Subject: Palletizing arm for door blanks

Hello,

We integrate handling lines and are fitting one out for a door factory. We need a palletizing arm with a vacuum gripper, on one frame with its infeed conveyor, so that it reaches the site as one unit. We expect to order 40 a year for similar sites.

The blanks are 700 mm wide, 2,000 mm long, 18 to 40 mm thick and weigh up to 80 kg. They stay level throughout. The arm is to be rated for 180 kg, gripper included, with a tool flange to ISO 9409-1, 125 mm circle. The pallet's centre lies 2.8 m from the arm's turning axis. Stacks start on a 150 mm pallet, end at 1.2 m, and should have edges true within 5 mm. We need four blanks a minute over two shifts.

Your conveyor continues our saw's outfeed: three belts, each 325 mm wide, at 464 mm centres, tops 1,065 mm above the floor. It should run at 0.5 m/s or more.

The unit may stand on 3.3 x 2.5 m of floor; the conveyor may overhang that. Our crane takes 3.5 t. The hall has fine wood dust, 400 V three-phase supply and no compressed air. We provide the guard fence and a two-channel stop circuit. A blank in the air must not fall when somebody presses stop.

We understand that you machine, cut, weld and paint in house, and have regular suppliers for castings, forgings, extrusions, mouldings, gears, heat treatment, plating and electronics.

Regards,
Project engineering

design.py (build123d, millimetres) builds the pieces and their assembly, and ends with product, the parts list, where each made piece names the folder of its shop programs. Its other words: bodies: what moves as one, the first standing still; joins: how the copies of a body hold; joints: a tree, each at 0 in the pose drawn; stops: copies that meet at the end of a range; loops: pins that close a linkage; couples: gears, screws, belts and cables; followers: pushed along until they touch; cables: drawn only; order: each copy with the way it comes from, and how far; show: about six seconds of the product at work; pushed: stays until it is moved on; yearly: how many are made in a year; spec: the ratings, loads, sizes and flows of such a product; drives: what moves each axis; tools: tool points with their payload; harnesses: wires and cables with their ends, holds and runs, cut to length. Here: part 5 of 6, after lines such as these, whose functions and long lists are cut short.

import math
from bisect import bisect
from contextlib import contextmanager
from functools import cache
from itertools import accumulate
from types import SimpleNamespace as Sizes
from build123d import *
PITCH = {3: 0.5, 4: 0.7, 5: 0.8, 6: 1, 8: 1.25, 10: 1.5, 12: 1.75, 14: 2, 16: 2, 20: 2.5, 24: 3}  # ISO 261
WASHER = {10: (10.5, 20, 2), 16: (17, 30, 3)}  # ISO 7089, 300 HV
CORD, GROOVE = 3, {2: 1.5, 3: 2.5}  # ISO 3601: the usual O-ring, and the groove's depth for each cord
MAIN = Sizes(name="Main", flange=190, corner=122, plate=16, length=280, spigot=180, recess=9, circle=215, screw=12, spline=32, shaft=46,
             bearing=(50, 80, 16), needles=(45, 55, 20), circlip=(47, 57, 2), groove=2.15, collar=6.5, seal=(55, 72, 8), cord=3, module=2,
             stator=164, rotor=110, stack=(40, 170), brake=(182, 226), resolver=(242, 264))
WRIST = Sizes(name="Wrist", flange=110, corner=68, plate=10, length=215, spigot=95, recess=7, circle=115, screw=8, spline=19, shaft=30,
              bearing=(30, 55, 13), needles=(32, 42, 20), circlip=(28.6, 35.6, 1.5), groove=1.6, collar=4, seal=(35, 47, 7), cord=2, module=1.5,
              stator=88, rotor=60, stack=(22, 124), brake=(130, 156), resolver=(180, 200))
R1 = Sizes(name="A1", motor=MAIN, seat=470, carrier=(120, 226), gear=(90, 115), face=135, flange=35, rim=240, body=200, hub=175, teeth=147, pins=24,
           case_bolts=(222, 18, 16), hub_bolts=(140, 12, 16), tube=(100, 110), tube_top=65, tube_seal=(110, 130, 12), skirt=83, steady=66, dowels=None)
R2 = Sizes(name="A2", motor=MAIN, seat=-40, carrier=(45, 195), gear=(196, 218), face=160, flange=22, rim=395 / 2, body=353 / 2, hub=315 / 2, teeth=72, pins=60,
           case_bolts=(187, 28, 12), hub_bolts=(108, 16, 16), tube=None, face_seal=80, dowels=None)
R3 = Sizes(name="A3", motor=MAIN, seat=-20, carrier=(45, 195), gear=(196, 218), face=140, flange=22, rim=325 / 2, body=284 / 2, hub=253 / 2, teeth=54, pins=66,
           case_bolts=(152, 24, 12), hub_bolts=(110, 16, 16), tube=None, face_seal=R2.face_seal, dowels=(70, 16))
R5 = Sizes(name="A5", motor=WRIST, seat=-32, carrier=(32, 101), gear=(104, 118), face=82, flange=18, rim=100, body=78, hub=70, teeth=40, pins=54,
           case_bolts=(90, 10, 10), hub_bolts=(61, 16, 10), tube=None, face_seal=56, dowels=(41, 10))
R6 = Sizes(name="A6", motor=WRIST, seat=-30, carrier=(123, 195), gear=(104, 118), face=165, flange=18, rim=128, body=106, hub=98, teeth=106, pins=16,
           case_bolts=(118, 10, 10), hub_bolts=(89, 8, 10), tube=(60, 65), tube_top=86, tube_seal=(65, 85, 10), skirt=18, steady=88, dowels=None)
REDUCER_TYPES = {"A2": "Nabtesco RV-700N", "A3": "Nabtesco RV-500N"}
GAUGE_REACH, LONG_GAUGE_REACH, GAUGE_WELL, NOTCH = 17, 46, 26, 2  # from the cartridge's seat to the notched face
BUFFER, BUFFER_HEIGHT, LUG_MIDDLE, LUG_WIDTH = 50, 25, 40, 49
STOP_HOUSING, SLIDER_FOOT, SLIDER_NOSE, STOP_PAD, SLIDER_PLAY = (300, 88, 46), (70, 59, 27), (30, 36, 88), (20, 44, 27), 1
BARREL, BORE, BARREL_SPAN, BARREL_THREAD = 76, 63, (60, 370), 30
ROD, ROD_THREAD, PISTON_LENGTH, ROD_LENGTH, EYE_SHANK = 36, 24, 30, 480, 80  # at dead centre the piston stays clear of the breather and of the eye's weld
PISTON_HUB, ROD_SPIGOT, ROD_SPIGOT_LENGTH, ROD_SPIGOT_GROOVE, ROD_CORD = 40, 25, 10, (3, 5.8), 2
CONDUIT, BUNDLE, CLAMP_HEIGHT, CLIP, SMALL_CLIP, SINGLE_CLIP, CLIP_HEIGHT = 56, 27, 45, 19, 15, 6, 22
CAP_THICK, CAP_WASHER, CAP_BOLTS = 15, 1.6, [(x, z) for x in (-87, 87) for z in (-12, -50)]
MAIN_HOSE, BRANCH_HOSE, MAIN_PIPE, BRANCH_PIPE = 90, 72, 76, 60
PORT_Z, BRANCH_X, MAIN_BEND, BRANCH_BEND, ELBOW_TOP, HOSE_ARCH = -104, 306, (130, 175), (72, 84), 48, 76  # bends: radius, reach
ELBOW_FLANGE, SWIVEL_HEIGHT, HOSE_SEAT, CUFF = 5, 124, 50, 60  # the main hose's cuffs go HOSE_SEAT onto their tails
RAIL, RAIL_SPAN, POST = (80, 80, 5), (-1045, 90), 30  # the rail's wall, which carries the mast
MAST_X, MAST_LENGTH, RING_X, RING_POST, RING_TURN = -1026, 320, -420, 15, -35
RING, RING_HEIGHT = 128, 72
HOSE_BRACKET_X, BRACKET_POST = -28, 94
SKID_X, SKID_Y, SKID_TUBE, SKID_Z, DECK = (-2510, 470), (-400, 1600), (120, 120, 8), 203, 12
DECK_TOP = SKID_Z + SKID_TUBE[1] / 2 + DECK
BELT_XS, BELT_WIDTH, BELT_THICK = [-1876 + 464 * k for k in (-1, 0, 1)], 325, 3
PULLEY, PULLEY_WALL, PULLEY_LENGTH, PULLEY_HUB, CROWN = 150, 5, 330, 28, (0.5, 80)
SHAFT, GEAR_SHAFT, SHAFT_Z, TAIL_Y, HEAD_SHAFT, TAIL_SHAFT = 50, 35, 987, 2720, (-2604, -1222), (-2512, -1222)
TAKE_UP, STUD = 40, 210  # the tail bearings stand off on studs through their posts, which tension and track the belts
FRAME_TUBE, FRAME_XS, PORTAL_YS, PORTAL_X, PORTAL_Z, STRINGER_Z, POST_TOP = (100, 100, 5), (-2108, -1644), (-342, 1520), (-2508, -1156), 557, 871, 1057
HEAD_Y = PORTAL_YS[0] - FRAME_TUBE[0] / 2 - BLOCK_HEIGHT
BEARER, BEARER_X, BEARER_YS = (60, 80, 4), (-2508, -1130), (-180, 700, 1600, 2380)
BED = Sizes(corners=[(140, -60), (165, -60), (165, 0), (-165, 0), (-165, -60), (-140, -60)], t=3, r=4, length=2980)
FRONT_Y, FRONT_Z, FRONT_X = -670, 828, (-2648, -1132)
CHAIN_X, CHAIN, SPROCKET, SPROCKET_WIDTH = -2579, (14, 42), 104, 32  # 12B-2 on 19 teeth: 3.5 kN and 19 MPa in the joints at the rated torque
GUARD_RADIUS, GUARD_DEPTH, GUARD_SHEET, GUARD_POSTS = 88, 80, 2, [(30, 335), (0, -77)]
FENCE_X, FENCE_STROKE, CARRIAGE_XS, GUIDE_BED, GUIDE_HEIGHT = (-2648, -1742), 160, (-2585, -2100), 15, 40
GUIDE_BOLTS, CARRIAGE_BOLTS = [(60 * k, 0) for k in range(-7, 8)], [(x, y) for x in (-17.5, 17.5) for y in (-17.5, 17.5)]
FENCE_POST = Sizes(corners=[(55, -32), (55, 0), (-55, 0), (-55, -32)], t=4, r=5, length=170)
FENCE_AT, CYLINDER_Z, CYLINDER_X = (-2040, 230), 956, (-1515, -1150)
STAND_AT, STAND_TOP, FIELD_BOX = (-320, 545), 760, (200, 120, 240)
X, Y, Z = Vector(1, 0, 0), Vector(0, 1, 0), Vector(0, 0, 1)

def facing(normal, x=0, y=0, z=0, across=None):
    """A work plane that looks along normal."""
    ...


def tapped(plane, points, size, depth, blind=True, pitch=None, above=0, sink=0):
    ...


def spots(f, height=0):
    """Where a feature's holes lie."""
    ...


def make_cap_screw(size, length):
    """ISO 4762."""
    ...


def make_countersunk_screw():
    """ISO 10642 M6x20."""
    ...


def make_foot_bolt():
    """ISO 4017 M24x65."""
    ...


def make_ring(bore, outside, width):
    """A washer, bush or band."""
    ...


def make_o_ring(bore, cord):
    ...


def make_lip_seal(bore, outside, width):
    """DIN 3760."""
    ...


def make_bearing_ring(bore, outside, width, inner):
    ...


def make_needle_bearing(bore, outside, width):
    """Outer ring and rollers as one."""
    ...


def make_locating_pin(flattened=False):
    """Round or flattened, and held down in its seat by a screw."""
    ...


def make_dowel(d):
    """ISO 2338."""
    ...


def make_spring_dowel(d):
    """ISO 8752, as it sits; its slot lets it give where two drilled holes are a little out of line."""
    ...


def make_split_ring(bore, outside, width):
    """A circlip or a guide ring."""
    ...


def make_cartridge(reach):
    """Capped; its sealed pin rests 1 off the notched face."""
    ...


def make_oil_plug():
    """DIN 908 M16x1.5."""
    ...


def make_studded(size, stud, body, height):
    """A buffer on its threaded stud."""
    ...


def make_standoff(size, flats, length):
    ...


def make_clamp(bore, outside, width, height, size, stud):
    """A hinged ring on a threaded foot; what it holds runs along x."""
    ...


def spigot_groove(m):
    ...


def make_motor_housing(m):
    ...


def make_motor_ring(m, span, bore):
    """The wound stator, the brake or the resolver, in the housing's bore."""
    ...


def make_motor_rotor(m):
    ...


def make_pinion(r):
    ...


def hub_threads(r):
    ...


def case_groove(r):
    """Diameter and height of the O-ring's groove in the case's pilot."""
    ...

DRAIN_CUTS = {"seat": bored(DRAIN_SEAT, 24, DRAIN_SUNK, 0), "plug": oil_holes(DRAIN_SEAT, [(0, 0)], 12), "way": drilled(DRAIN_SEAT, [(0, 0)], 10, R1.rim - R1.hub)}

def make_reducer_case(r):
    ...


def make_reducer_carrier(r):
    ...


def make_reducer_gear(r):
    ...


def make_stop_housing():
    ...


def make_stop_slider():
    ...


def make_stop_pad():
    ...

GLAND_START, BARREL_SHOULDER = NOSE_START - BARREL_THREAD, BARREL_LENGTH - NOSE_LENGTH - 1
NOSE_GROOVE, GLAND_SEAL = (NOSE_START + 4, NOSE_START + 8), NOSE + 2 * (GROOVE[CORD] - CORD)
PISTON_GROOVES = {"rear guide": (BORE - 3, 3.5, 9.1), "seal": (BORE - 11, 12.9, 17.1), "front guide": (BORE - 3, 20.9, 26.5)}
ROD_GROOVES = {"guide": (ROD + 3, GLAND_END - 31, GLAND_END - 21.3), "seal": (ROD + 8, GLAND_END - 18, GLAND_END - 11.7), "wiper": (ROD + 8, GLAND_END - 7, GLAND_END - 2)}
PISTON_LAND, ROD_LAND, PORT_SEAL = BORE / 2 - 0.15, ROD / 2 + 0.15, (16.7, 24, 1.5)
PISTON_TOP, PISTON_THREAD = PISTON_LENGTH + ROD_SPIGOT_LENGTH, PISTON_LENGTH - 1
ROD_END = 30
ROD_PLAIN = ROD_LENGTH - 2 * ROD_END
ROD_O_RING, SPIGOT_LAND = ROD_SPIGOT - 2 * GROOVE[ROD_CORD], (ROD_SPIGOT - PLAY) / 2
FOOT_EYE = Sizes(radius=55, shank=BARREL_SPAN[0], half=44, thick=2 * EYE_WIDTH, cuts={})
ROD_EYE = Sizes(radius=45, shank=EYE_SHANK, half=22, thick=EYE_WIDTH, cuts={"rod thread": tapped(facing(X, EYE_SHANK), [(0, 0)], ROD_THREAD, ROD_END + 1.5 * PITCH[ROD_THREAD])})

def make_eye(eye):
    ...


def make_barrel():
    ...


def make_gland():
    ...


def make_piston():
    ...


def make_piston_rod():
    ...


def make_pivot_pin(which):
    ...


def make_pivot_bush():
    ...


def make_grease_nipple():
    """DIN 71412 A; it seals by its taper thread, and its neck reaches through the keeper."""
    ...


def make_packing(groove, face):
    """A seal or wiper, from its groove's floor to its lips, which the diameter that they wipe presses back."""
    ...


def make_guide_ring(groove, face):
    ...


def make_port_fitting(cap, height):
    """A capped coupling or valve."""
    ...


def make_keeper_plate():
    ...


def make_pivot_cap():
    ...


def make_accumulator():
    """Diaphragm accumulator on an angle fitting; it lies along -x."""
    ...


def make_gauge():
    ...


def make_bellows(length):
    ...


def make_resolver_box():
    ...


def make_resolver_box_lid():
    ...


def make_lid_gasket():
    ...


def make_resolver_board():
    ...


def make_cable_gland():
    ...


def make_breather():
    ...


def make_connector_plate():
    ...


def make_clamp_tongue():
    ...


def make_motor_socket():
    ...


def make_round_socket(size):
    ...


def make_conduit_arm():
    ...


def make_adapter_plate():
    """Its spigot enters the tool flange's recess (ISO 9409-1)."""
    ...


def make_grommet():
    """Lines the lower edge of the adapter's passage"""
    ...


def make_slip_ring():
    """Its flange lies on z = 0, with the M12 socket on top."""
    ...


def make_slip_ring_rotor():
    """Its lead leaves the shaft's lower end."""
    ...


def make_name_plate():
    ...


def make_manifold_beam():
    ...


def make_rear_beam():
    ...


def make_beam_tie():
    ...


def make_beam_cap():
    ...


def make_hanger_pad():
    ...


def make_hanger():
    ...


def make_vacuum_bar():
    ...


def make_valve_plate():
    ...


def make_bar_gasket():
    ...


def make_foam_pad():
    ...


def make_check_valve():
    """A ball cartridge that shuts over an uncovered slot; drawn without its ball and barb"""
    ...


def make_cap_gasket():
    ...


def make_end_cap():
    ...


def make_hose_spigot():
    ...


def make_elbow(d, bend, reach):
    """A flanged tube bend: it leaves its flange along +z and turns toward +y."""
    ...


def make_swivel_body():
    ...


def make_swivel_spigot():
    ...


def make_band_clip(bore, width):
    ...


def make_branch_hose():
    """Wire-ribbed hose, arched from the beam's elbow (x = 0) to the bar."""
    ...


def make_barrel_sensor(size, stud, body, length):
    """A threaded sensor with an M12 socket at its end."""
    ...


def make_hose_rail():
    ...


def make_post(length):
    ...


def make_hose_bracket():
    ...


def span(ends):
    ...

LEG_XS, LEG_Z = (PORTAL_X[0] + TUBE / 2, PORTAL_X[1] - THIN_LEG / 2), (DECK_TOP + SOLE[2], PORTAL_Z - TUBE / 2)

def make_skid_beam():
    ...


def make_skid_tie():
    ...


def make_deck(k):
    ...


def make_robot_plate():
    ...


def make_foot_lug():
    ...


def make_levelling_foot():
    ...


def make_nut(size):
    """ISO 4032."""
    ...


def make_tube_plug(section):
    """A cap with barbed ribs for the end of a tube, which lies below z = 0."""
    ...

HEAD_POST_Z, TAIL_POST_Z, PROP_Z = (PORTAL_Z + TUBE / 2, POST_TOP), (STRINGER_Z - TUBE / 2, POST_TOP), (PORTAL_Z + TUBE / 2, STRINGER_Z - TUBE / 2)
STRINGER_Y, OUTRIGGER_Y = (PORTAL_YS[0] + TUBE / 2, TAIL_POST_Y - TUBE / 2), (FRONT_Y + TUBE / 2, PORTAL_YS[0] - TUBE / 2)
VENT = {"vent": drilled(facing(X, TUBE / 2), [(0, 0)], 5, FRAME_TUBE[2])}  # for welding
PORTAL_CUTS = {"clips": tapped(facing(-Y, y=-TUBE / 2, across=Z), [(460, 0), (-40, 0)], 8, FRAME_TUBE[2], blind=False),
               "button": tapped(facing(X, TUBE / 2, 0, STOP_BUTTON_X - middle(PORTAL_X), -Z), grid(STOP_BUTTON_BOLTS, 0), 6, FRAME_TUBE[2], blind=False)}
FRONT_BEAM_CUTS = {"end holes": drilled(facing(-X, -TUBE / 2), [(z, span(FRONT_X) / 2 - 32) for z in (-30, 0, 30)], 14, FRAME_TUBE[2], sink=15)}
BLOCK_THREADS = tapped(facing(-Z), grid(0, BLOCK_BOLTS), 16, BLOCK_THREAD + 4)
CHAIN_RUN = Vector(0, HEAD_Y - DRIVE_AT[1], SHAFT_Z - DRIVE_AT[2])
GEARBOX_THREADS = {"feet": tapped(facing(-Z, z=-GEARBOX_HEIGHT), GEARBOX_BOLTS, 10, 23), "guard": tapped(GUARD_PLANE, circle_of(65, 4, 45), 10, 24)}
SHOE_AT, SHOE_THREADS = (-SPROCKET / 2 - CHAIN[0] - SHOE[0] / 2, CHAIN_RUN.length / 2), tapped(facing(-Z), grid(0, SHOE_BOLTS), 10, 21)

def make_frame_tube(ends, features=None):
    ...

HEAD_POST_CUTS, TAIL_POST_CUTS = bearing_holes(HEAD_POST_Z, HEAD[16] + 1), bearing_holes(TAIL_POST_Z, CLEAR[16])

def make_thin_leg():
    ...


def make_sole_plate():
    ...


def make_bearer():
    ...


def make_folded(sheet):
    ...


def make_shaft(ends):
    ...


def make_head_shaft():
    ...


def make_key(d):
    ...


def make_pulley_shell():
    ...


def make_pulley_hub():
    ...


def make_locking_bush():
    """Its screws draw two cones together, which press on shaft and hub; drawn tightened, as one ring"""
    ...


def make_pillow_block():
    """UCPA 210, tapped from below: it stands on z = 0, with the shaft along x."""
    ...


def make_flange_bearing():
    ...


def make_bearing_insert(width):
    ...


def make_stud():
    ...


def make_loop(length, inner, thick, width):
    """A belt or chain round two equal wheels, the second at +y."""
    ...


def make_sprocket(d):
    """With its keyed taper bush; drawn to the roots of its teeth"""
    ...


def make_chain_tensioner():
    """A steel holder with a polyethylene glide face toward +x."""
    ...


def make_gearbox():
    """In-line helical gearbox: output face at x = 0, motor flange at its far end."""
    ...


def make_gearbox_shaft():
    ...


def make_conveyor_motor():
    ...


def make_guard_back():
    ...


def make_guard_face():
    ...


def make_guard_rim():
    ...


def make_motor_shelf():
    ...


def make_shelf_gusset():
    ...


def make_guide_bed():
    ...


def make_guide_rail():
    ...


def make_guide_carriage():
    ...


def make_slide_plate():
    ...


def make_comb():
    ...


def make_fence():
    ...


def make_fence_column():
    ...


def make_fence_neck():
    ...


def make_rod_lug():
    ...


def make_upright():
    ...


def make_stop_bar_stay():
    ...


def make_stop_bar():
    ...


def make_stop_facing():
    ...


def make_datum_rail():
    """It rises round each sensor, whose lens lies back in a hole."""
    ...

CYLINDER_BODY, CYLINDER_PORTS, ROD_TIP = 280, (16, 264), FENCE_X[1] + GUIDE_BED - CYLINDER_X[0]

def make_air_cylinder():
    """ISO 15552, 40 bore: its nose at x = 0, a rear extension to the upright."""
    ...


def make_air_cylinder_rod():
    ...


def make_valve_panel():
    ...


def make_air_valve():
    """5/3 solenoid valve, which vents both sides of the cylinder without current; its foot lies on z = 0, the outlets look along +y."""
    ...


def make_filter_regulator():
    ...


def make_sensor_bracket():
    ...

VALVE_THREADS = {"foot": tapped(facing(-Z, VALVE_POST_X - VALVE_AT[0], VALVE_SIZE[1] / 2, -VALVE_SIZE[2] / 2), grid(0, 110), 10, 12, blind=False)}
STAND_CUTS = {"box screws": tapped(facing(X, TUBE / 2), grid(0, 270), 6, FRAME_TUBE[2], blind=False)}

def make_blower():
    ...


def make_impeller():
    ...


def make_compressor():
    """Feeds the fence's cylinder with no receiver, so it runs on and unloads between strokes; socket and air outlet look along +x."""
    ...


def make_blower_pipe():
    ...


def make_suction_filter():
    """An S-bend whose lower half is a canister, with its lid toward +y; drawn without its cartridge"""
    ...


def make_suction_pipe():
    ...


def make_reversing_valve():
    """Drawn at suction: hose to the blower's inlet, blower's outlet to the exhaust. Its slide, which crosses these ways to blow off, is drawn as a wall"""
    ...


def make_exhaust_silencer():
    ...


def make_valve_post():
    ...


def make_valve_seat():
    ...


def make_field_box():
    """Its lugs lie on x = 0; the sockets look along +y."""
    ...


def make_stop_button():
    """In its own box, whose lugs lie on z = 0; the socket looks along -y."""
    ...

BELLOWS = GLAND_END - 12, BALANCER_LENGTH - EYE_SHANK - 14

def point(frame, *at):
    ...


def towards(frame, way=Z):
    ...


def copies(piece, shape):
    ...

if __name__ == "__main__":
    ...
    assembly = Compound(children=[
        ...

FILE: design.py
        *copies("Stop housing", make_stop_housing()),  # Stop housing
        *copies("Stop slider", make_stop_slider()),  # Stop slider
        *copies("Short pinion", make_pinion(R1)),  # Short pinion
        *copies("Long pinion", make_pinion(R2)),  # Long pinion
        *copies("Wrist pinion", make_pinion(R6)),  # Wrist pinion
        *copies("Cylinder eye", make_eye(FOOT_EYE)),  # Cylinder eye
        *copies("Cylinder barrel", make_barrel()),  # Cylinder barrel
        *copies("Cylinder gland", make_gland()),  # Cylinder gland
        *copies("Piston", make_piston()),  # Piston
        *copies("Piston rod", make_piston_rod()),  # Piston rod
        *copies("Rod eye", make_eye(ROD_EYE)),  # Rod eye
        *copies("Rear pivot pin", make_pivot_pin("rear")),  # Rear pivot pin
        *copies("Front pivot pin", make_pivot_pin("front")),  # Front pivot pin
        *copies("Keeper plate", make_keeper_plate()),  # Keeper plate
        *copies("Pivot cap", make_pivot_cap()),  # Pivot cap
        *copies("Resolver box", make_resolver_box()),  # Resolver box
        *copies("Resolver box lid", make_resolver_box_lid()),  # Resolver box lid
        *copies("Resolver board", make_resolver_board()),  # Resolver board
        *copies("Connector plate", make_connector_plate()),  # Connector plate
        *copies("Clamp tongue", make_clamp_tongue()),  # Clamp tongue
        *copies("Conduit arm", make_conduit_arm()),  # Conduit arm
        *copies("Adapter plate", make_adapter_plate()),  # Adapter plate
        *copies("Beam tie", make_beam_tie()),  # Beam tie
        *copies("Manifold beam", make_manifold_beam()),  # Manifold beam
        *copies("Rear beam", make_rear_beam()),  # Rear beam
        *copies("Beam cap", make_beam_cap()),  # Beam cap
        *copies("Hanger pad", make_hanger_pad()),  # Hanger pad
        *copies("Hanger", make_hanger()),  # Hanger
        *copies("Vacuum bar", make_vacuum_bar()),  # Vacuum bar
        *copies("Valve plate", make_valve_plate()),  # Valve plate
        *copies("Bar gasket", make_bar_gasket()),  # Bar gasket
        *copies("Foam pad", make_foam_pad()),  # Foam pad
        *copies("End cap", make_end_cap()),  # End cap
        *copies("Hose spigot", make_hose_spigot()),  # Hose spigot
        *copies("Name plate", make_name_plate()),  # Name plate
        *copies("Hose rail", make_hose_rail()),  # Hose rail
        *copies("Hose mast", make_post(MAST_LENGTH)),  # Hose mast
        *copies("Ring post", make_post(RING_POST)),  # Ring post
        *copies("Hose bracket", make_hose_bracket()),  # Hose bracket
        *copies("Bracket post", make_post(BRACKET_POST)),  # Bracket post
        *copies("Skid beam", make_skid_beam()),  # Skid beam
        *copies("Skid tie", make_skid_tie()),  # Skid tie
        *copies("Front deck", make_deck(0)),  # Front deck
        *copies("Rear deck", make_deck(1)),  # Rear deck
        *copies("Robot plate", make_robot_plate()),  # Robot plate
        *copies("Foot lug", make_foot_lug()),  # Foot lug
        *copies("Valve post", make_valve_post()),  # Valve post
        *copies("Valve seat", make_valve_seat()),  # Valve seat
        *copies("Box stand", make_frame_tube((DECK_TOP, STAND_TOP), STAND_CUTS)),  # Box stand
        *copies("Stringer", make_frame_tube(STRINGER_Y, VENT)),  # Stringer
        *copies("Bearer", make_bearer()),  # Bearer
        *copies("Head post", make_frame_tube(HEAD_POST_Z, HEAD_POST_CUTS)),  # Head post
        *copies("Tail post", make_frame_tube(TAIL_POST_Z, TAIL_POST_CUTS)),  # Tail post
        *copies("Rear post", make_frame_tube(PROP_Z, VENT)),  # Rear post
        *copies("Outrigger", make_frame_tube(OUTRIGGER_Y, VENT)),  # Outrigger
        *copies("Portal beam", make_frame_tube(PORTAL_X, PORTAL_CUTS)),  # Portal beam
        *copies("Conveyor leg", make_frame_tube(LEG_Z, VENT)),  # Conveyor leg
        *copies("Flat leg", make_thin_leg()),  # Flat leg
        *copies("Sole plate", make_sole_plate()),  # Sole plate
        *copies("Front beam", make_frame_tube(FRONT_X, FRONT_BEAM_CUTS)),  # Front beam
        *copies("Motor shelf", make_motor_shelf()),  # Motor shelf
        *copies("Shelf gusset", make_shelf_gusset()),  # Shelf gusset
        *copies("Guide bed", make_guide_bed()),  # Guide bed
        *copies("Valve panel", make_valve_panel()),  # Valve panel
        *copies("Upright", make_upright()),  # Upright
        *copies("Stop bar stay", make_stop_bar_stay()),  # Stop bar stay
        *copies("Board stop bar", make_stop_bar()),  # Board stop bar
        *copies("Stop facing", make_stop_facing()),  # Stop facing
        *copies("Sensor bracket", make_sensor_bracket()),  # Sensor bracket
        *copies("Datum rail", make_datum_rail()),  # Datum rail
        *copies("Slider bed", make_folded(BED)),  # Slider bed
        *copies("Head shaft", make_head_shaft()),  # Head shaft
        *copies("Tail shaft", make_shaft(TAIL_SHAFT)),  # Tail shaft
        *copies("Pulley shell", make_pulley_shell()),  # Pulley shell
        *copies("Pulley hub", make_pulley_hub()),  # Pulley hub
        *copies("Guard back", make_guard_back()),  # Guard back
        *copies("Guard face", make_guard_face()),  # Guard face
        *copies("Guard rim", make_guard_rim()),  # Guard rim
        *copies("Slide plate", make_slide_plate()),  # Slide plate
        *copies("Fence post", make_folded(FENCE_POST)),  # Fence post
        *copies("Comb", make_comb()),  # Comb
        *copies("Rod lug", make_rod_lug()),  # Rod lug
        *copies("Fence neck", make_fence_neck()),  # Fence neck
        *copies("Fence", make_fence()),  # Fence
        *copies("Fence column", make_fence_column()),  # Fence column
        *copies("Cap gasket", make_cap_gasket()),  # Cap gasket
        *copies("Lid gasket", make_lid_gasket()),  # Lid gasket
        *copies("A1 reducer case", make_reducer_case(R1)),  # A1 reducer case
        *copies("A1 reducer carrier", make_reducer_carrier(R1)),  # A1 reducer carrier
        *copies("A1 reducer gear", make_reducer_gear(R1)),  # A1 reducer gear
        *copies("A2 reducer case", make_reducer_case(R2)),  # A2 reducer case
        *copies("A2 reducer carrier", make_reducer_carrier(R2)),  # A2 reducer carrier
        *copies("A2 reducer gear", make_reducer_gear(R2)),  # A2 reducer gear
        *copies("A3 reducer case", make_reducer_case(R3)),  # A3 reducer case
        *copies("A3 reducer carrier", make_reducer_carrier(R3)),  # A3 reducer carrier
        *copies("A3 reducer gear", make_reducer_gear(R3)),  # A3 reducer gear
        *copies("A5 reducer case", make_reducer_case(R5)),  # A5 reducer case
        *copies("A5 reducer carrier", make_reducer_carrier(R5)),  # A5 reducer carrier
        *copies("A5 reducer gear", make_reducer_gear(R5)),  # A5 reducer gear
        *copies("A6 reducer case", make_reducer_case(R6)),  # A6 reducer case
        *copies("A6 reducer carrier", make_reducer_carrier(R6)),  # A6 reducer carrier
        *copies("A6 reducer gear", make_reducer_gear(R6)),  # A6 reducer gear
        *copies("Main motor", make_motor_housing(MAIN)),  # Main motor
        *copies("Main motor stator", make_motor_ring(MAIN, MAIN.stack, MAIN.rotor + 2)),  # Main motor stator
        *copies("Main motor rotor", make_motor_rotor(MAIN)),  # Main motor rotor
        *copies("Main motor brake", make_motor_ring(MAIN, MAIN.brake, MAIN.shaft + 1)),  # Main motor brake
        *copies("Main motor resolver", make_motor_ring(MAIN, MAIN.resolver, 21)),  # Main motor resolver
        *copies("Main bearing inner ring", make_bearing_ring(*MAIN.bearing, True)),  # Main bearing inner ring
        *copies("Main bearing outer ring", make_bearing_ring(*MAIN.bearing, False)),  # Main bearing outer ring
        *copies("Main needle bearing", make_needle_bearing(*MAIN.needles)),  # Main needle bearing
        *copies("Main circlip", make_split_ring(*MAIN.circlip)),  # Main circlip
        *copies("Main pinion seal", make_lip_seal(*MAIN.seal)),  # Main pinion seal
        *copies("Main O ring", make_o_ring(spigot_groove(MAIN), MAIN.cord)),  # Main O ring
        *copies("Wrist motor", make_motor_housing(WRIST)),  # Wrist motor
        *copies("Wrist motor stator", make_motor_ring(WRIST, WRIST.stack, WRIST.rotor + 2)),  # Wrist motor stator
        *copies("Wrist motor rotor", make_motor_rotor(WRIST)),  # Wrist motor rotor
        *copies("Wrist motor brake", make_motor_ring(WRIST, WRIST.brake, WRIST.shaft + 1)),  # Wrist motor brake
        *copies("Wrist motor resolver", make_motor_ring(WRIST, WRIST.resolver, 21)),  # Wrist motor resolver
        *copies("Wrist bearing inner ring", make_bearing_ring(*WRIST.bearing, True)),  # Wrist bearing inner ring
        *copies("Wrist bearing outer ring", make_bearing_ring(*WRIST.bearing, False)),  # Wrist bearing outer ring
        *copies("Wrist needle bearing", make_needle_bearing(*WRIST.needles)),  # Wrist needle bearing
        *copies("Wrist circlip", make_split_ring(*WRIST.circlip)),  # Wrist circlip
        *copies("Wrist pinion seal", make_lip_seal(*WRIST.seal)),  # Wrist pinion seal
        *copies("Wrist O ring", make_o_ring(spigot_groove(WRIST), WRIST.cord)),  # Wrist O ring
        *copies("A1 case O ring", make_o_ring(case_groove(R1)[0], CORD)),  # A1 case O ring
        *copies("A2 case O ring", make_o_ring(case_groove(R2)[0], CORD)),  # A2 case O ring
        *copies("A3 case O ring", make_o_ring(case_groove(R3)[0], CORD)),  # A3 case O ring
        *copies("A5 case O ring", make_o_ring(case_groove(R5)[0], CORD)),  # A5 case O ring
        *copies("A6 case O ring", make_o_ring(case_groove(R6)[0], CORD)),  # A6 case O ring
        *copies("Carrier O ring", make_o_ring(R2.face_seal, CORD)),  # Carrier O ring
        *copies("A5 carrier O ring", make_o_ring(R5.face_seal, CORD)),  # A5 carrier O ring
        *copies("A1 tube seal", make_lip_seal(*R1.tube_seal)),  # A1 tube seal
        *copies("A6 tube seal", make_lip_seal(*R6.tube_seal)),  # A6 tube seal
        *copies("Oil plug", make_oil_plug()),  # Oil plug
        *copies("Mastering cartridge", make_cartridge(GAUGE_REACH)),  # Mastering cartridge
        *copies("Long mastering cartridge", make_cartridge(LONG_GAUGE_REACH)),  # Long mastering cartridge
        *copies("Buffer", make_studded(10, 12, BUFFER, BUFFER_HEIGHT)),  # Buffer
        *copies("Stop pad", make_stop_pad()),  # Stop pad
        *copies("Round locating pin", make_locating_pin()),  # Round locating pin
        *copies("Flattened locating pin", make_locating_pin(True)),  # Flattened locating pin

        *copies("Tool pin", make_dowel(10)),  # Tool pin
        *copies("A3 dowel", make_spring_dowel(R3.dowels[1])),  # A3 dowel
        *copies("A5 dowel", make_spring_dowel(R5.dowels[1])),  # A5 dowel
        *copies("Pivot bush", make_pivot_bush()),  # Pivot bush
        *copies("Grease nipple", make_grease_nipple()),  # Grease nipple
        *copies("Piston seal", make_packing(PISTON_GROOVES["seal"], BORE)),  # Piston seal
        *copies("Piston O ring", make_o_ring(ROD_O_RING, ROD_CORD)),  # Piston O ring
        *copies("Piston guide ring", make_guide_ring(PISTON_GROOVES["rear guide"], BORE)),  # Piston guide ring
        *copies("Rod seal", make_packing(ROD_GROOVES["seal"], ROD)),  # Rod seal
        *copies("Rod wiper", make_packing(ROD_GROOVES["wiper"], ROD)),  # Rod wiper
        *copies("Rod guide ring", make_guide_ring(ROD_GROOVES["guide"], ROD)),  # Rod guide ring
        *copies("Gland seal", make_o_ring(GLAND_SEAL, CORD)),  # Gland seal
        *copies("Bellows", make_bellows(span(BELLOWS))),  # Bellows
        *copies("Accumulator", make_accumulator()),  # Accumulator
        *copies("Pressure gauge", make_gauge()),  # Pressure gauge
        *copies("Test coupling", make_port_fitting(20, 38)),  # Test coupling
        *copies("Safety valve", make_port_fitting(18, 30)),  # Safety valve
        *copies("Port seal", make_ring(*PORT_SEAL)),  # Port seal
        *copies("Board standoff", make_standoff(3, 5.5, 8)),  # Board standoff
        *copies("Cable gland", make_cable_gland()),  # Cable gland
        *copies("Box breather", make_breather()),  # Box breather
        *copies("Conduit clamp", make_clamp(CONDUIT, CONDUIT + 16, 36, CLAMP_HEIGHT, 12, 13)),  # Conduit clamp
        *copies("Bundle clamp", make_clamp(BUNDLE, BUNDLE + 16, 30, CLAMP_HEIGHT, 12, 13)),  # Bundle clamp
        *copies("Small cable clip", make_clamp(SMALL_CLIP, SMALL_CLIP + 10, 16, CLIP_HEIGHT, 8, 9)),  # Small cable clip
        *copies("Cable clip", make_clamp(CLIP, CLIP + 10, 16, CLIP_HEIGHT, 8, 9)),  # Cable clip
        *copies("Single cable clip", make_clamp(SINGLE_CLIP, SINGLE_CLIP + 10, 16, CLIP_HEIGHT, 8, 9)),  # Single cable clip
        *copies("Grommet", make_grommet()),  # Grommet
        *copies("Motor socket", make_motor_socket()),  # Motor socket
        *copies("Data socket", make_round_socket(20)),  # Data socket
        *copies("Tool socket", make_round_socket(16)),  # Tool socket
        *copies("Earth screw", make_cap_screw(8, 16)),  # Earth screw
        *copies("Check valve", make_check_valve()),  # Check valve
        *copies("Main elbow", make_elbow(MAIN_PIPE, *MAIN_BEND)),  # Main elbow
        *copies("Branch elbow", make_elbow(BRANCH_PIPE, *BRANCH_BEND)),  # Branch elbow
        *copies("Branch hose", make_branch_hose()),  # Branch hose
        *copies("Hose clip", make_ring(BRANCH_HOSE - 6, BRANCH_HOSE - 3, 14)),  # Hose clip
        *copies("Hose cuff", make_ring(MAIN_PIPE - 0.2, MAIN_HOSE, CUFF)),  # Hose cuff
        *copies("Main hose clip", make_band_clip(MAIN_HOSE - 0.4, 20)),  # Main hose clip
        *copies("Swivel body", make_swivel_body()),  # Swivel body
        *copies("Swivel spigot", make_swivel_spigot()),  # Swivel spigot
        *copies("Vacuum switch", make_barrel_sensor(10, 8, 20, 60)),  # Vacuum switch
        *copies("Slip ring", make_slip_ring()),  # Slip ring
        *copies("Slip ring rotor", make_slip_ring_rotor()),  # Slip ring rotor
        *copies("Hose ring", make_clamp(MAIN_HOSE + 2, RING - 8, 50, RING_HEIGHT, 12, 13)),  # Hose ring
        *copies("Hose sleeve", make_clamp(MAIN_HOSE + 2, RING, 160, RING_HEIGHT, 12, 13)),  # Hose sleeve
        *copies("Levelling foot", make_levelling_foot()),  # Levelling foot
        *copies("Foot nut", make_nut(24)),  # Foot nut
        *copies("Foot bolt", make_foot_bolt()),  # Foot bolt
        *copies("Foot washer", make_ring(25, 44, 4)),  # Foot washer
        *copies("Skid plug", make_tube_plug(SKID_TUBE)),  # Skid plug
        *copies("Frame plug", make_tube_plug(FRAME_TUBE)),  # Frame plug
        *copies("Bearer plug", make_tube_plug(BEARER)),  # Bearer plug
        *copies("Rail plug", make_tube_plug(RAIL)),  # Rail plug
        *copies("Pillow block", make_pillow_block()),  # Pillow block
        *copies("Bearing insert", make_bearing_insert(51.6)),  # Bearing insert
        *copies("Flange bearing", make_flange_bearing()),  # Flange bearing
        *copies("Flange bearing insert", make_bearing_insert(35)),  # Flange bearing insert
        *copies("Locking bush", make_locking_bush()),  # Locking bush
        *copies("Take-up stud", make_stud()),  # Take-up stud
        *copies("Take-up nut", make_nut(16)),  # Take-up nut
        *copies("Cap washer", make_ring(6.4, 12, CAP_WASHER)),  # Cap washer
        *copies("Washer M10", make_ring(*WASHER[10])),  # Washer M10
        *copies("Washer M16", make_ring(*WASHER[16])),  # Washer M16
        *copies("Conveyor belt", make_loop(TAIL_Y - HEAD_Y, PULLEY / 2, BELT_THICK, BELT_WIDTH)),  # Conveyor belt
        *copies("Conveyor gearbox", make_gearbox()),  # Conveyor gearbox
        *copies("Conveyor motor", make_conveyor_motor()),  # Conveyor motor
        *copies("Gearbox shaft", make_gearbox_shaft()),  # Gearbox shaft
        *copies("Drive key", make_key(GEAR_SHAFT)),  # Drive key
        *copies("Head key", make_key(SHAFT)),  # Head key
        *copies("Drive sprocket", make_sprocket(GEAR_SHAFT)),  # Drive sprocket
        *copies("Head sprocket", make_sprocket(SHAFT)),  # Head sprocket
        *copies("Chain", make_loop(CHAIN_RUN.length, SPROCKET / 2, *CHAIN)),  # Chain
        *copies("Chain tensioner", make_chain_tensioner()),  # Chain tensioner
        *copies("Guard post", make_standoff(8, 13, GUARD_DEPTH)),  # Guard post
        *copies("Guide rail", make_guide_rail()),  # Guide rail
        *copies("Guide carriage", make_guide_carriage()),  # Guide carriage
        *copies("Air cylinder", make_air_cylinder()),  # Air cylinder
        *copies("Air cylinder rod", make_air_cylinder_rod()),  # Air cylinder rod
        *copies("Air valve", make_air_valve()),  # Air valve
        *copies("Filter regulator", make_filter_regulator()),  # Filter regulator
        *copies("Board sensor", make_barrel_sensor(18, 20, 20, 45)),  # Board sensor
        *copies("Blower", make_blower()),  # Blower
        *copies("Impeller", make_impeller()),  # Impeller
        *copies("Compressor", make_compressor()),  # Compressor
        *copies("Blower pipe", make_blower_pipe()),  # Blower pipe
        *copies("Suction filter", make_suction_filter()),  # Suction filter
        *copies("Suction pipe", make_suction_pipe()),  # Suction pipe
        *copies("Reversing valve", make_reversing_valve()),  # Reversing valve
        *copies("Exhaust silencer", make_exhaust_silencer()),  # Exhaust silencer
        *copies("Field box", make_field_box()),  # Field box
        *copies("Stop button", make_stop_button()),  # Stop button
        *copies("Countersunk screw", make_countersunk_screw()),  # Countersunk screw
        *copies("Screw M3x6", make_cap_screw(3, 6)),  # Screw M3x6
        *copies("Screw M5x10", make_cap_screw(5, 10)),  # Screw M5x10
        *copies("Screw M6x8", make_cap_screw(6, 8)),  # Screw M6x8
        *copies("Screw M6x16", make_cap_screw(6, 16)),  # Screw M6x16
        *copies("Screw M6x25", make_cap_screw(6, 25)),  # Screw M6x25
        *copies("Screw M8x16", make_cap_screw(8, 16)),  # Screw M8x16
        *copies("Screw M8x20", make_cap_screw(8, 20)),  # Screw M8x20
        *copies("Screw M8x25", make_cap_screw(8, 25)),  # Screw M8x25
        *copies("Screw M8x50", make_cap_screw(8, 50)),  # Screw M8x50
        *copies("Screw M10x20", make_cap_screw(10, 20)),  # Screw M10x20
        *copies("Screw M10x35", make_cap_screw(10, 35)),  # Screw M10x35
        *copies("Screw M12x20", make_cap_screw(12, 20)),  # Screw M12x20
        *copies("Screw M12x25", make_cap_screw(12, 25)),  # Screw M12x25
        *copies("Screw M12x40", make_cap_screw(12, 40)),  # Screw M12x40
        *copies("Screw M14x30", make_cap_screw(14, 30)),  # Screw M14x30
        *copies("Screw M16x25", make_cap_screw(16, 25)),  # Screw M16x25
        *copies("Screw M16x60", make_cap_screw(16, 60)),  # Screw M16x60
    ])

# ================================================================ product
ORANGE, BLACK, GREY, LIGHT_GREY, CREAM, HOSE_WHITE = "#ee6418 paint", "#2a2b2e paint", "#8e9196 paint", "#aeb1b8 paint", "#cdccbc paint", "#ebe4da plastic"
S235, ALUMINIUM = "mild steel S235", "aluminium 6061-T6"
GEAR_MOTOR, AIR_CYLINDER = "helical gear motor 400 V 1.5 kW, 70 rpm, 200 N m", "air cylinder ISO 15552, bore 40, stroke 160, 6 bar, with self-aligning rod coupler and rear stud mount"
PINION_BEARING = "deep groove ball bearing {} x {} x {}, with two shields, greased for life"
PILLOW_BLOCK = "pillow block ball bearing UCPA 210 with concentric clamp collar"
FLANGE_BEARING = "self-aligning round flange ball bearing FC 210 with narrow insert and concentric clamp collar"
SIGNAL_SLIP_RING = "flange slip ring, 4 ways and screen, 48 V 2 A, gold contacts, 250 rpm, IP65, with M12 socket, driver and rotor lead"
BLOWER = "side channel blower with motor 400 V 5.5 kW, 2900 rpm, -300 mbar, 530 m3/h"
SERVOS = {"Main": "AC servo motor 400 V 5.5 kW, 36 N m, 108 N m peak, with brake 43 N m, resolver and temperature sensor",
          "Wrist": "AC servo motor 400 V 2.5 kW, 12 N m, 36 N m peak, with brake 13 N m, resolver and temperature sensor"}
# The drives give their rated torque up to 1460 rpm (main) and 1990 rpm (wrist), and their rated power from there to the top speed.
RATINGS = {"A1": (4900, 12250, 137), "A2": (7000, 17500, 111), "A3": (4900, 12250, 119), "A5": (1200, 3000, 225), "A6": (900, 2400, 321)}  # N m rated, peak; degrees a second


def made(material, finish, **more):
    return {"material": material, "finish": finish, **more}


def bought(name, finish, kg=None, **more):
    return {"bought": name, "finish": finish, **({"grams": round(1000 * kg)} if kg else {}), **more}


def male(size, length, pitch=None, start=0):
    return [{"male": True, "d": size, "pitch": pitch or PITCH[size], "from": [0, 0, -start], "to": [0, 0, -length]}]


def inside(size, ends, pitch=None):
    return [{"male": False, "d": size, "pitch": pitch or PITCH[size], "from": [0, 0, ends[0]], "to": [0, 0, ends[1]]}]


def female(holes):
    return [{"male": False, "d": holes.tap, "pitch": holes.pitch, "from": point(at), "to": point(at, 0, 0, -holes.thread)} for at in spots(holes)]


def reducer(r, kg, finish="steel", **more):
    extras = {"A1": ", drain port", "A6": ", slotted centre tube"}.get(r.name, "")
    return bought(f"{'hollow ' * bool(r.tube)}cycloidal reducer {REDUCER_TYPES.get(r.name, 'RV')}, {RATINGS[r.name][0]} N m, {2 * r.rim:g} across, with angular contact main bearings, lip seal{extras} and mastering notch",
                  finish, kg, **more)


def servo(m, share, finish):
    return bought(SERVOS[m.name], finish, share * {"Main": 29, "Wrist": 8.5}[m.name])


def o_ring(bore, cord=CORD):
    return {"bought": f"ORING {bore:g}x{cord}"}


def circlip(m):
    return bought(f"circlip DIN 471 {m.bearing[0]} x {m.circlip[2]}", "blackened steel", material="spring steel", flexible=True)


def tube_plug(section):
    return bought("ribbed tube end cap {} x {} x {}".format(*section), "black plastic", material="PE")


def lip_seal(sizes):
    return bought("radial shaft seal DIN 3760 {} x {} x {}".format(*sizes), "black rubber", material="rubber FKM")


PIECES = {
    "Base": made("ductile iron", BLACK),
    "Column": made("ductile iron", ORANGE),
    "Link arm": made("ductile iron", ORANGE),
    "Forearm": made("aluminium A356", ORANGE),
    "Swing housing": made("aluminium A356", ORANGE),
    "Tool flange": made("steel C45", "blackened steel"),
    "Gear cover": made(S235, ORANGE),
    "Cover gasket": made("rubber NBR", "black rubber"),
    "Stop pin": made("alloy steel 42CrMo4", ORANGE),
    "Column stop pin": made("alloy steel 42CrMo4", BLACK),
    "Stop housing": made("structural steel S355", BLACK),
    "Stop slider": made("alloy steel 42CrMo4", "blackened steel"),
    "Short pinion": made("case-hardening steel 16MnCr5", "steel"),
    "Long pinion": made("case-hardening steel 16MnCr5", "steel"),
    "Wrist pinion": made("case-hardening steel 16MnCr5", "steel"),
    "Cylinder eye": made("structural steel S355", BLACK),
    "Cylinder barrel": made("structural steel S355", BLACK, threads=male(BARREL, BARREL_THREAD - BARREL_SHOULDER, 2, -BARREL_SHOULDER)),
    "Cylinder gland": made("steel C45", BLACK, threads=inside(BARREL, (GLAND_START, BARREL_SPAN[1]), 2)),
    "Piston": made("steel C45", "steel", threads=inside(ROD_THREAD, (0, PISTON_THREAD))),
    "Piston rod": made("alloy steel 42CrMo4", "chrome", threads=male(ROD_THREAD, ROD_END, start=6) + male(ROD_THREAD, -ROD_PLAIN - 6, start=-ROD_PLAIN - ROD_END)),
    "Rod eye": made("structural steel S355", BLACK, threads=female(ROD_EYE.cuts["rod thread"])),
    "Rear pivot pin": made("alloy steel 42CrMo4", "steel"),
    "Front pivot pin": made("alloy steel 42CrMo4", "steel"),
    "Keeper plate": made(S235, BLACK),
    "Pivot cap": made(S235, BLACK),
    "Resolver box": made(ALUMINIUM, BLACK),
    "Resolver box lid": made("aluminium 5052-H32", BLACK),
    "Resolver board": made("FR4", "green plastic"),
    "Connector plate": made(S235, BLACK),
    "Clamp tongue": made(S235, BLACK),
    "Conduit arm": made(S235, BLACK),
    "Adapter plate": made(ALUMINIUM, LIGHT_GREY),
    "Beam tie": made(ALUMINIUM, LIGHT_GREY),
    "Manifold beam": made(ALUMINIUM, LIGHT_GREY),
    "Rear beam": made(ALUMINIUM, LIGHT_GREY),
    "Beam cap": made(ALUMINIUM, LIGHT_GREY),
    "Hanger pad": made(ALUMINIUM, LIGHT_GREY),
    "Hanger": made(S235, LIGHT_GREY),
    "Vacuum bar": made("aluminium 6063-T6", "aluminium"),
    "Valve plate": made(ALUMINIUM, "aluminium"),
    "Bar gasket": made("rubber NBR", "black rubber"),
    "Foam pad": made("foam", "#1e1e22 rubber"),
    "End cap": made("PA12", "#2fb088 plastic"),
    "Hose spigot": made(ALUMINIUM, "aluminium"),
    "Name plate": made("aluminium 5052-H32", BLACK),
    "Hose rail": made(S235, BLACK),
    "Hose mast": made(S235, BLACK),
    "Ring post": made(S235, BLACK),
    "Hose bracket": made(S235, BLACK),
    "Bracket post": made(S235, BLACK),
    "Skid beam": made(S235, GREY),
    "Skid tie": made(S235, GREY),
    "Front deck": made(S235, GREY),
    "Rear deck": made(S235, GREY),
    "Robot plate": made(S235, GREY),
    "Foot lug": made(S235, GREY),
    "Valve post": made(S235, CREAM),
    "Valve seat": made(S235, CREAM),
    "Box stand": made(S235, CREAM),
    "Stringer": made(S235, CREAM),
    "Bearer": made(S235, CREAM),
    "Head post": made(S235, CREAM),
    "Tail post": made(S235, CREAM),
    "Rear post": made(S235, CREAM),
    "Outrigger": made(S235, CREAM),
    "Portal beam": made(S235, CREAM),
    "Conveyor leg": made(S235, CREAM),
    "Flat leg": made(S235, CREAM),
    "Sole plate": made(S235, CREAM),
    "Front beam": made(S235, CREAM),
    "Motor shelf": made(S235, CREAM),
    "Shelf gusset": made(S235, CREAM),
    "Guide bed": made(S235, CREAM),
    "Valve panel": made(S235, CREAM),
    "Upright": made(S235, CREAM),
    "Stop bar stay": made(S235, GREY),
    "Board stop bar": made(S235, GREY),
    "Stop facing": made("rubber NBR", "black rubber"),
    "Sensor bracket": made(S235, CREAM),
    "Datum rail": made(S235, CREAM),
    "Slider bed": made(S235, CREAM),
    "Head shaft": made("steel C45", "steel"),
    "Tail shaft": made("steel C45", "steel"),
    "Pulley shell": made(S235, "steel"),
    "Pulley hub": made(S235, "steel"),
    "Guard back": made(S235, GREY),
    "Guard face": made(S235, GREY),
    "Guard rim": made(S235, GREY),
    "Slide plate": made(S235, CREAM),
    "Fence post": made(S235, LIGHT_GREY),
    "Comb": made(S235, GREY),
    "Rod lug": made(S235, LIGHT_GREY),
    "Fence neck": made(S235, LIGHT_GREY),
    "Fence": made(S235, "#dcdedc paint"),
    "Fence column": made(S235, LIGHT_GREY),
    "Cap gasket": made("rubber NBR", "black rubber"),
    "Lid gasket": made("rubber NBR", "black rubber"),
    "A1 reducer case": reducer(R1, 52, ORANGE, threads=female(DRAIN_CUTS["plug"])),
    "A1 reducer carrier": reducer(R1, 56, threads=female(hub_threads(R1))),
    "A1 reducer gear": reducer(R1, 10),
    "A2 reducer case": reducer(R2, 30, ORANGE),
    "A2 reducer carrier": reducer(R2, 62.7, threads=female(hub_threads(R2))),
    "A2 reducer gear": reducer(R2, 3.1),
    "A3 reducer case": reducer(R3, 17, ORANGE),
    "A3 reducer carrier": reducer(R3, 36, threads=female(hub_threads(R3))),
    "A3 reducer gear": reducer(R3, 1.8),
    "A5 reducer case": reducer(R5, 4, ORANGE),
    "A5 reducer carrier": reducer(R5, 6.5, threads=female(hub_threads(R5))),
    "A5 reducer gear": reducer(R5, 0.4),
    "A6 reducer case": reducer(R6, 5, ORANGE),
    "A6 reducer carrier": reducer(R6, 12, threads=female(hub_threads(R6))),
    "A6 reducer gear": reducer(R6, 2.2),
    "Main motor": servo(MAIN, 0.3, "#1c1d20 paint"),
    "Main motor stator": servo(MAIN, 0.3, "copper"),
    "Main motor rotor": servo(MAIN, 0.29, "steel"),
    "Main motor brake": servo(MAIN, 0.1, "blackened steel"),
    "Main motor resolver": servo(MAIN, 0.01, "aluminium"),
    "Main bearing inner ring": bought(PINION_BEARING.format(*MAIN.bearing), "steel"),
    "Main bearing outer ring": bought(PINION_BEARING.format(*MAIN.bearing), "steel"),
    "Main needle bearing": bought("needle roller bearing NK without inner ring, {} x {} x {}".format(*MAIN.needles), "steel"),
    "Main circlip": circlip(MAIN),
    "Main pinion seal": lip_seal(MAIN.seal),
    "Main O ring": o_ring(spigot_groove(MAIN), MAIN.cord),
    "Wrist motor": servo(WRIST, 0.3, "#1c1d20 paint"),
    "Wrist motor stator": servo(WRIST, 0.3, "copper"),
    "Wrist motor rotor": servo(WRIST, 0.29, "steel"),
    "Wrist motor brake": servo(WRIST, 0.1, "blackened steel"),
    "Wrist motor resolver": servo(WRIST, 0.01, "aluminium"),
    "Wrist bearing inner ring": bought(PINION_BEARING.format(*WRIST.bearing), "steel"),
    "Wrist bearing outer ring": bought(PINION_BEARING.format(*WRIST.bearing), "steel"),
    "Wrist needle bearing": bought("needle roller bearing NK without inner ring, {} x {} x {}".format(*WRIST.needles), "steel"),
    "Wrist circlip": circlip(WRIST),
    "Wrist pinion seal": lip_seal(WRIST.seal),
    "Wrist O ring": o_ring(spigot_groove(WRIST), WRIST.cord),
    "A1 case O ring": o_ring(case_groove(R1)[0]),
    "A2 case O ring": o_ring(case_groove(R2)[0]),
    "A3 case O ring": o_ring(case_groove(R3)[0]),
    "A5 case O ring": o_ring(case_groove(R5)[0]),
    "A6 case O ring": o_ring(case_groove(R6)[0]),
    "Carrier O ring": o_ring(R2.face_seal),
    "A5 carrier O ring": o_ring(R5.face_seal),
    "A1 tube seal": lip_seal(R1.tube_seal),
    "A6 tube seal": lip_seal(R6.tube_seal),
    "Oil plug": bought("magnetic screw plug DIN 908 M16x1.5", "zinc steel", 0.03, threads=male(16, 9, 1.5)),
    "Mastering cartridge": bought("mastering gauge cartridge M8", "steel", 0.02, threads=male(8, 9)),
    "Long mastering cartridge": bought("mastering gauge cartridge M8, long, oil-tight", "steel", 0.03, threads=male(8, 9)),
    "Buffer": bought(f"polyurethane stop buffer {BUFFER} x {BUFFER_HEIGHT}, M10 stud", "#e4dcc8 rubber", 0.1, threads=male(10, 12)),
    "Stop pad": bought("polyurethane buffer block {} x {} x {}".format(*STOP_PAD), "#e4dcc8 rubber", material="TPU"),
    "Round locating pin": bought("screw-down locating pin 20, round", "steel"),
    "Flattened locating pin": bought("screw-down locating pin 20, flattened", "steel"),
    "Tool pin": {"bought": "ISO2338 10x30"},
    "A3 dowel": bought("heavy slotted spring pin ISO 8752 16 x 40", "blackened steel", material="spring steel"),
    "A5 dowel": bought("heavy slotted spring pin ISO 8752 10 x 30", "blackened steel", material="spring steel"),
    "Pivot bush": bought("bronze plain bearing 50 x 60 x 40 with grease groove", "bronze", material="phosphor bronze"),
    "Grease nipple": bought("grease nipple DIN 71412 A M8x1, long", "zinc steel", threads=male(8, 6, 1)),
    "Piston seal": bought("polyurethane hydraulic piston seal 63 x 52 x 4.2 with energiser, 400 bar", "blue rubber", material="TPU"),
    "Piston O ring": o_ring(ROD_O_RING, ROD_CORD),
    "Piston guide ring": bought("split piston guide ring 63 x 60 x 5.6, clip-on", "brown plastic", material="acetal (POM)", flexible=True),
    "Rod seal": bought("polyurethane hydraulic rod seal 36 x 44 x 6.3, two lips, 400 bar", "blue rubber", material="TPU"),
    "Rod wiper": bought("polyurethane wiper seal 36 x 44 x 5", "blue rubber", material="TPU"),
    "Rod guide ring": bought("split rod guide ring 36 x 39 x 9.7, clip-in", "brown plastic", material="acetal (POM)", flexible=True),
    "Gland seal": o_ring(GLAND_SEAL),
    "Bellows": bought("rubber rod bellows 36 / 60, 85 to 330 long", "black rubber", 0.2, material="rubber NBR"),
    "Accumulator": bought("diaphragm accumulator 1.4 l 330 bar, nitrogen, on an angle fitting", BLACK, 5.4, threads=male(16, 14, 1.5)),
    "Pressure gauge": bought("pressure gauge 63, 0 to 400 bar, on an angle fitting", "chrome", 0.3, threads=male(16, 14, 1.5)),
    "Test coupling": bought("fill and bleed coupling M16x1.5 with check valve and cap, 630 bar", "#e6c619 plastic", 0.08, threads=male(16, 14, 1.5)),
    "Safety valve": bought("screw-in pressure relief valve M16x1.5, set to 280 bar", "zinc steel", 0.08, threads=male(16, 14, 1.5)),
    "Port seal": bought("bonded steel and NBR washer {} x {} x {}".format(*PORT_SEAL), "zinc steel"),
    "Board standoff": bought("hexagon standoff M3 x 8, male and female", "brass", 0.002, threads=male(3, 4.5) + inside(3, (1.25, 8))),
    "Cable gland": bought("EMC cable gland M12x1.5, nickel-plated brass, with screen contact spring", "nickel", 0.012, threads=male(12, 8, 1.5)),
    "Box breather": bought("pressure compensation plug M12x1.5", "nickel", 0.01, threads=male(12, 7, 1.5)),
    "Conduit clamp": bought("hinged conduit clamp, M12 foot", "black plastic", 0.12, threads=male(12, 13)),
    "Bundle clamp": bought("cushioned cable clamp 27, M12 foot", "black plastic", 0.06, threads=male(12, 13)),
    "Small cable clip": bought("cushioned cable clamp 15, M8 foot", "black plastic", 0.02, threads=male(8, 9)),
    "Cable clip": bought("cushioned cable clamp 19, M8 foot", "black plastic", 0.03, threads=male(8, 9)),
    "Single cable clip": bought("cushioned cable clamp 6, M8 foot", "black plastic", 0.015, threads=male(8, 9)),
    "Grommet": bought("rubber cable grommet 60", "black rubber", material="rubber NBR"),
    "Motor socket": bought("heavy-duty panel socket, 32 contacts, 40 A, 690 V", "aluminium", 0.35),
    "Data socket": bought("M23 panel socket, 4 poles", "nickel", 0.06, threads=male(20, 12, 1.5)),
    "Tool socket": bought("M12 panel socket, 4 poles", "nickel", 0.03, threads=male(16, 12, 1.5)),
    "Earth screw": {"bought": "ISO4762 M8x16"},
    "Check valve": bought("ball check valve cartridge 12", "blue plastic", 0.003, material="acetal (POM)"),
    "Main elbow": bought("flanged aluminium weld bend 76 x 3", GREY, material=ALUMINIUM),
    "Branch elbow": bought("flanged aluminium weld bend 60 x 3", GREY, material=ALUMINIUM),
    "Branch hose": bought("wire-ribbed polyurethane suction hose, 60 bore", HOSE_WHITE, 0.6, material="TPU"),
    "Hose clip": bought("band hose clip 60 to 70", "stainless steel", 0.04),
    "Hose cuff": bought("soft end cuff of the wire-ribbed suction hose, 76 bore", HOSE_WHITE, material="TPU"),
    "Main hose clip": bought("band hose clip 86 to 91", "stainless steel", 0.09),
    "Swivel body": bought("vacuum rotary union DN70 with clamp collar", "dark grey paint", 2.2),
    "Swivel spigot": bought("vacuum rotary union DN70 with clamp collar", "aluminium", 1.6),
    "Vacuum switch": bought("vacuum switch 24 V, -1 to 0 bar, M12 socket", "black plastic", 0.06, threads=male(10, 8, 1)),
    "Slip ring": bought(SIGNAL_SLIP_RING, "dark grey paint", 0.35),
    "Slip ring rotor": bought(SIGNAL_SLIP_RING, "stainless steel", 0.15),
    "Hose ring": bought("hose guide ring 90, M12 foot", "black plastic", 0.35, threads=male(12, 13)),
    "Hose sleeve": bought("hose guide sleeve 90 x 160, M12 foot", "#33343f plastic", 1, threads=male(12, 13)),
    "Levelling foot": bought("bolt-down levelling foot 130, M24", "zinc steel", 1.8, threads=male(24, -36, start=-150)),
    "Foot nut": {"bought": "ISO4032 M24"},
    "Foot bolt": {"bought": "ISO4017 M24x65", "finish": "blackened steel"},
    "Foot washer": {"bought": "ISO7089 M24"},
    "Skid plug": tube_plug(SKID_TUBE),
    "Frame plug": tube_plug(FRAME_TUBE),
    "Bearer plug": tube_plug(BEARER),
    "Rail plug": tube_plug(RAIL),
    "Pillow block": bought(PILLOW_BLOCK, GREY, 1.9, threads=female(BLOCK_THREADS)),
    "Bearing insert": bought(PILLOW_BLOCK, "steel", 0.8),
    "Flange bearing": bought(FLANGE_BEARING, GREY, 1.6),
    "Flange bearing insert": bought(FLANGE_BEARING, "steel", 0.6),
    "Locking bush": bought("keyless clamp bush 50 x 80, self-centring, 1200 N m", "steel", 0.6),
    "Take-up stud": bought(f"threaded stud DIN 976 M16 x {STUD}", "zinc steel", threads=male(16, STUD)),
    "Take-up nut": {"bought": "ISO4032 M16"},
    "Cap washer": {"bought": "ISO7089 M6"},
    "Washer M10": {"bought": "ISO7089 M10"},
    "Washer M16": {"bought": "ISO7089 M16"},
    "Conveyor belt": bought("coated fabric flat belt 325 x 3, spliced", "#4f74c8 plastic", 8, material="fabric"),
    "Conveyor gearbox": bought(GEAR_MOTOR, "#1f4040 paint", 17, threads=female(GEARBOX_THREADS["feet"]) + female(GEARBOX_THREADS["guard"])),
    "Conveyor motor": bought(GEAR_MOTOR, "#bfa23e paint", 24),
    "Gearbox shaft": bought(GEAR_MOTOR, "steel", 2),
    "Drive key": bought("parallel key DIN 6885 A 10 x 8 x 45", "steel", material="steel C45"),
    "Head key": bought("parallel key DIN 6885 A 14 x 9 x 45", "steel", material="steel C45"),
    "Drive sprocket": bought("sprocket 12B-2, 19 teeth, with taper clamp bush 35", "steel"),
    "Head sprocket": bought("sprocket 12B-2, 19 teeth, with taper clamp bush 50", "steel"),
    "Chain": bought("roller chain 12B-2", "blackened steel", 2.8),
    "Chain tensioner": bought("tensioner shoe for 12B-2, steel with polyethylene glide face", "zinc steel", 0.6, threads=female(SHOE_THREADS)),
    "Guard post": bought(f"hexagon standoff M8 x {GUARD_DEPTH}, male and female", "zinc steel", threads=male(8, 12) + inside(8, (GUARD_DEPTH - 18, GUARD_DEPTH))),
    "Guide rail": bought("profile rail guide size 25 with two carriages", "steel"),
    "Guide carriage": bought("profile rail guide size 25 with two carriages", "steel", threads=female(tapped(facing(Z, z=GUIDE_HEIGHT), CARRIAGE_BOLTS, 6, 12))),
    "Air cylinder": bought(AIR_CYLINDER, "aluminium", 1.2, threads=female(tapped(facing(X, span(CYLINDER_X)), [(0, 0)], 12, 30))),
    "Air cylinder rod": bought(AIR_CYLINDER, "chrome", 0.5, threads=[{"male": True, "d": 12, "pitch": 1.25, "from": [ROD_TIP, 0, 0], "to": [ROD_TIP - 13, 0, 0]}]),
    "Air valve": bought("5/3 solenoid valve, centre exhausted, 24 V 2 W", "dark grey paint", 0.35),
    "Filter regulator": bought("air filter regulator G1/4, 6 bar", CREAM, 0.3),
    "Board sensor": bought("photoelectric laser sensor M18 24 V with background suppression, M12 socket", "nickel", 0.06, threads=male(18, 20, 1)),
    "Blower": bought(BLOWER, "#b4b6ba paint", 54),
    "Impeller": bought(BLOWER, "aluminium", 16),
    "Compressor": bought("oil-free air compressor 400 V 370 W, 8 bar, for continuous running, with unloader valve", "#2c3532 paint", 7),
    "Blower pipe": bought("galvanised S-bend 60 with clamp couplings", "zinc steel", 2.4),
    "Suction filter": bought("vacuum filter 530 m3/h for wood dust, with polyester cartridge, indicator set to 30 mbar, bend 60 and clamp couplings", "dark grey paint", 7.4),
    "Suction pipe": bought("galvanised suction pipe set 76 with clamp coupling", "zinc steel", 4.2),
    "Reversing valve": bought("four-way flow reversing and release valve DN70 24 V, sprung to suction, with relief valve", "#8f9092 paint", 14, threads=female(VALVE_THREADS["foot"])),
    "Exhaust silencer": bought("exhaust silencer 76 with clamp coupling", "zinc steel", 2.2),
    "Field box": bought("field distributor 400 V and 24 V with three motor starters, their circuit breakers, and a two-channel safety relay with two contactors", CREAM, 5),
    "Stop button": bought("emergency stop button in its box, two break contacts, 24 V, M12 socket", "#e6c619 plastic", 0.25),
    "Countersunk screw": {"bought": "ISO10642 M6x20"},
    "Screw M3x6": {"bought": "ISO4762 M3x6"},
    "Screw M5x10": {"bought": "ISO4762 M5x10"},
    "Screw M6x8": {"bought": "ISO4762 M6x8"},
    "Screw M6x16": {"bought": "ISO4762 M6x16"},
    "Screw M6x25": {"bought": "ISO4762 M6x25"},
    "Screw M8x16": {"bought": "ISO4762 M8x16"},
    "Screw M8x20": {"bought": "ISO4762 M8x20"},
    "Screw M8x25": {"bought": "ISO4762 M8x25"},
    "Screw M8x50": {"bought": "ISO4762 M8x50"},
    "Screw M10x20": {"bought": "ISO4762 M10x20"},
    "Screw M10x35": {"bought": "ISO4762 M10x35", "finish": "blackened steel"},
    "Screw M12x20": {"bought": "ISO4762 M12x20"},

    "Screw M12x25": {"bought": "ISO4762 M12x25"},
    "Screw M12x40": {"bought": "ISO4762 M12x40", "finish": "blackened steel"},
    "Screw M14x30": {"bought": "ISO4762 M14x30"},
    "Screw M16x25": {"bought": "ISO4762 M16x25"},
    "Screw M16x60": {"bought": "ISO4762 M16x60", "finish": "blackened steel"},
}

# ================================================================ wiring
# Supply rails. The controller stands in a cabinet of its own; it holds the fuses, the five amplifiers, the brake outputs and the stop circuit that cuts them.
# The cell runs anchored to the floor inside a guard fence; base and skid each have an earth screw for a 16 mm2 bond.
#   400 V from the amplifiers, 18 A (A1 to A3) and 7 A (A5, A6) at the joints' rated torques: motor socket, four fine-stranded cores to each motor
#   24 V from the brake outputs, 1 A each: two more cores to each motor
#   24 V, 0.15 A: data socket to the resolver board, which has a 0.5 A fuse, makes 5 V and 3.3 V, reads five resolvers and temperature sensors and answers over RS-485
#   24 V, 0.05 A: tool socket to the slip ring on A6, and from its rotor through the hollow wrist to the vacuum switch; that lead turns with the gripper, so no cable twists
#   400 V from the field box's starters: blower 11 A, conveyor 3.4 A, compressor 1.1 A; 24 V from its terminals: two valves, two board sensors
#   A battery-backed supply of 15 kVA beside the cabinet feeds the controller's logic, but not the amplifiers and brakes, and through the cabinet the field box.
#   The cabinet feeds the field box through its supply socket, fused at 20 A, and joins it to the two-channel stop circuit through its stop socket; the stop button lies in both channels.
#   A stop opens the box's two contactors: conveyor, compressor and the fence's valve lose their supply, and the cylinder is vented. The blower runs on, so that a board stays held.
# The screens of the resolver and data cables end all round in the plugs' shells and in the resolver box's EMC glands; the board's ground is bonded to the box by its standoffs.
DATA_PINS, SENSOR_PINS = ["+24V", "GND", "RS485_A", "RS485_B"], ["24V", "AUX", "0V", "SIGNAL"]
COLOURS = ["white", "brown", "green", "yellow", "grey", "pink", "blue", "red"]


def resolver_pins(axis):
    return ["EXC_P", "EXC_N", f"{axis}_SIN_P", f"{axis}_SIN_N", f"{axis}_COS_P", f"{axis}_COS_N", f"{axis}_TEMP", "GND"]


def end(on, by, frame, at, out, **more):
    return {"on": on, "by": by, "at": point(frame, *at), "out": list(towards(frame, out)), **more}
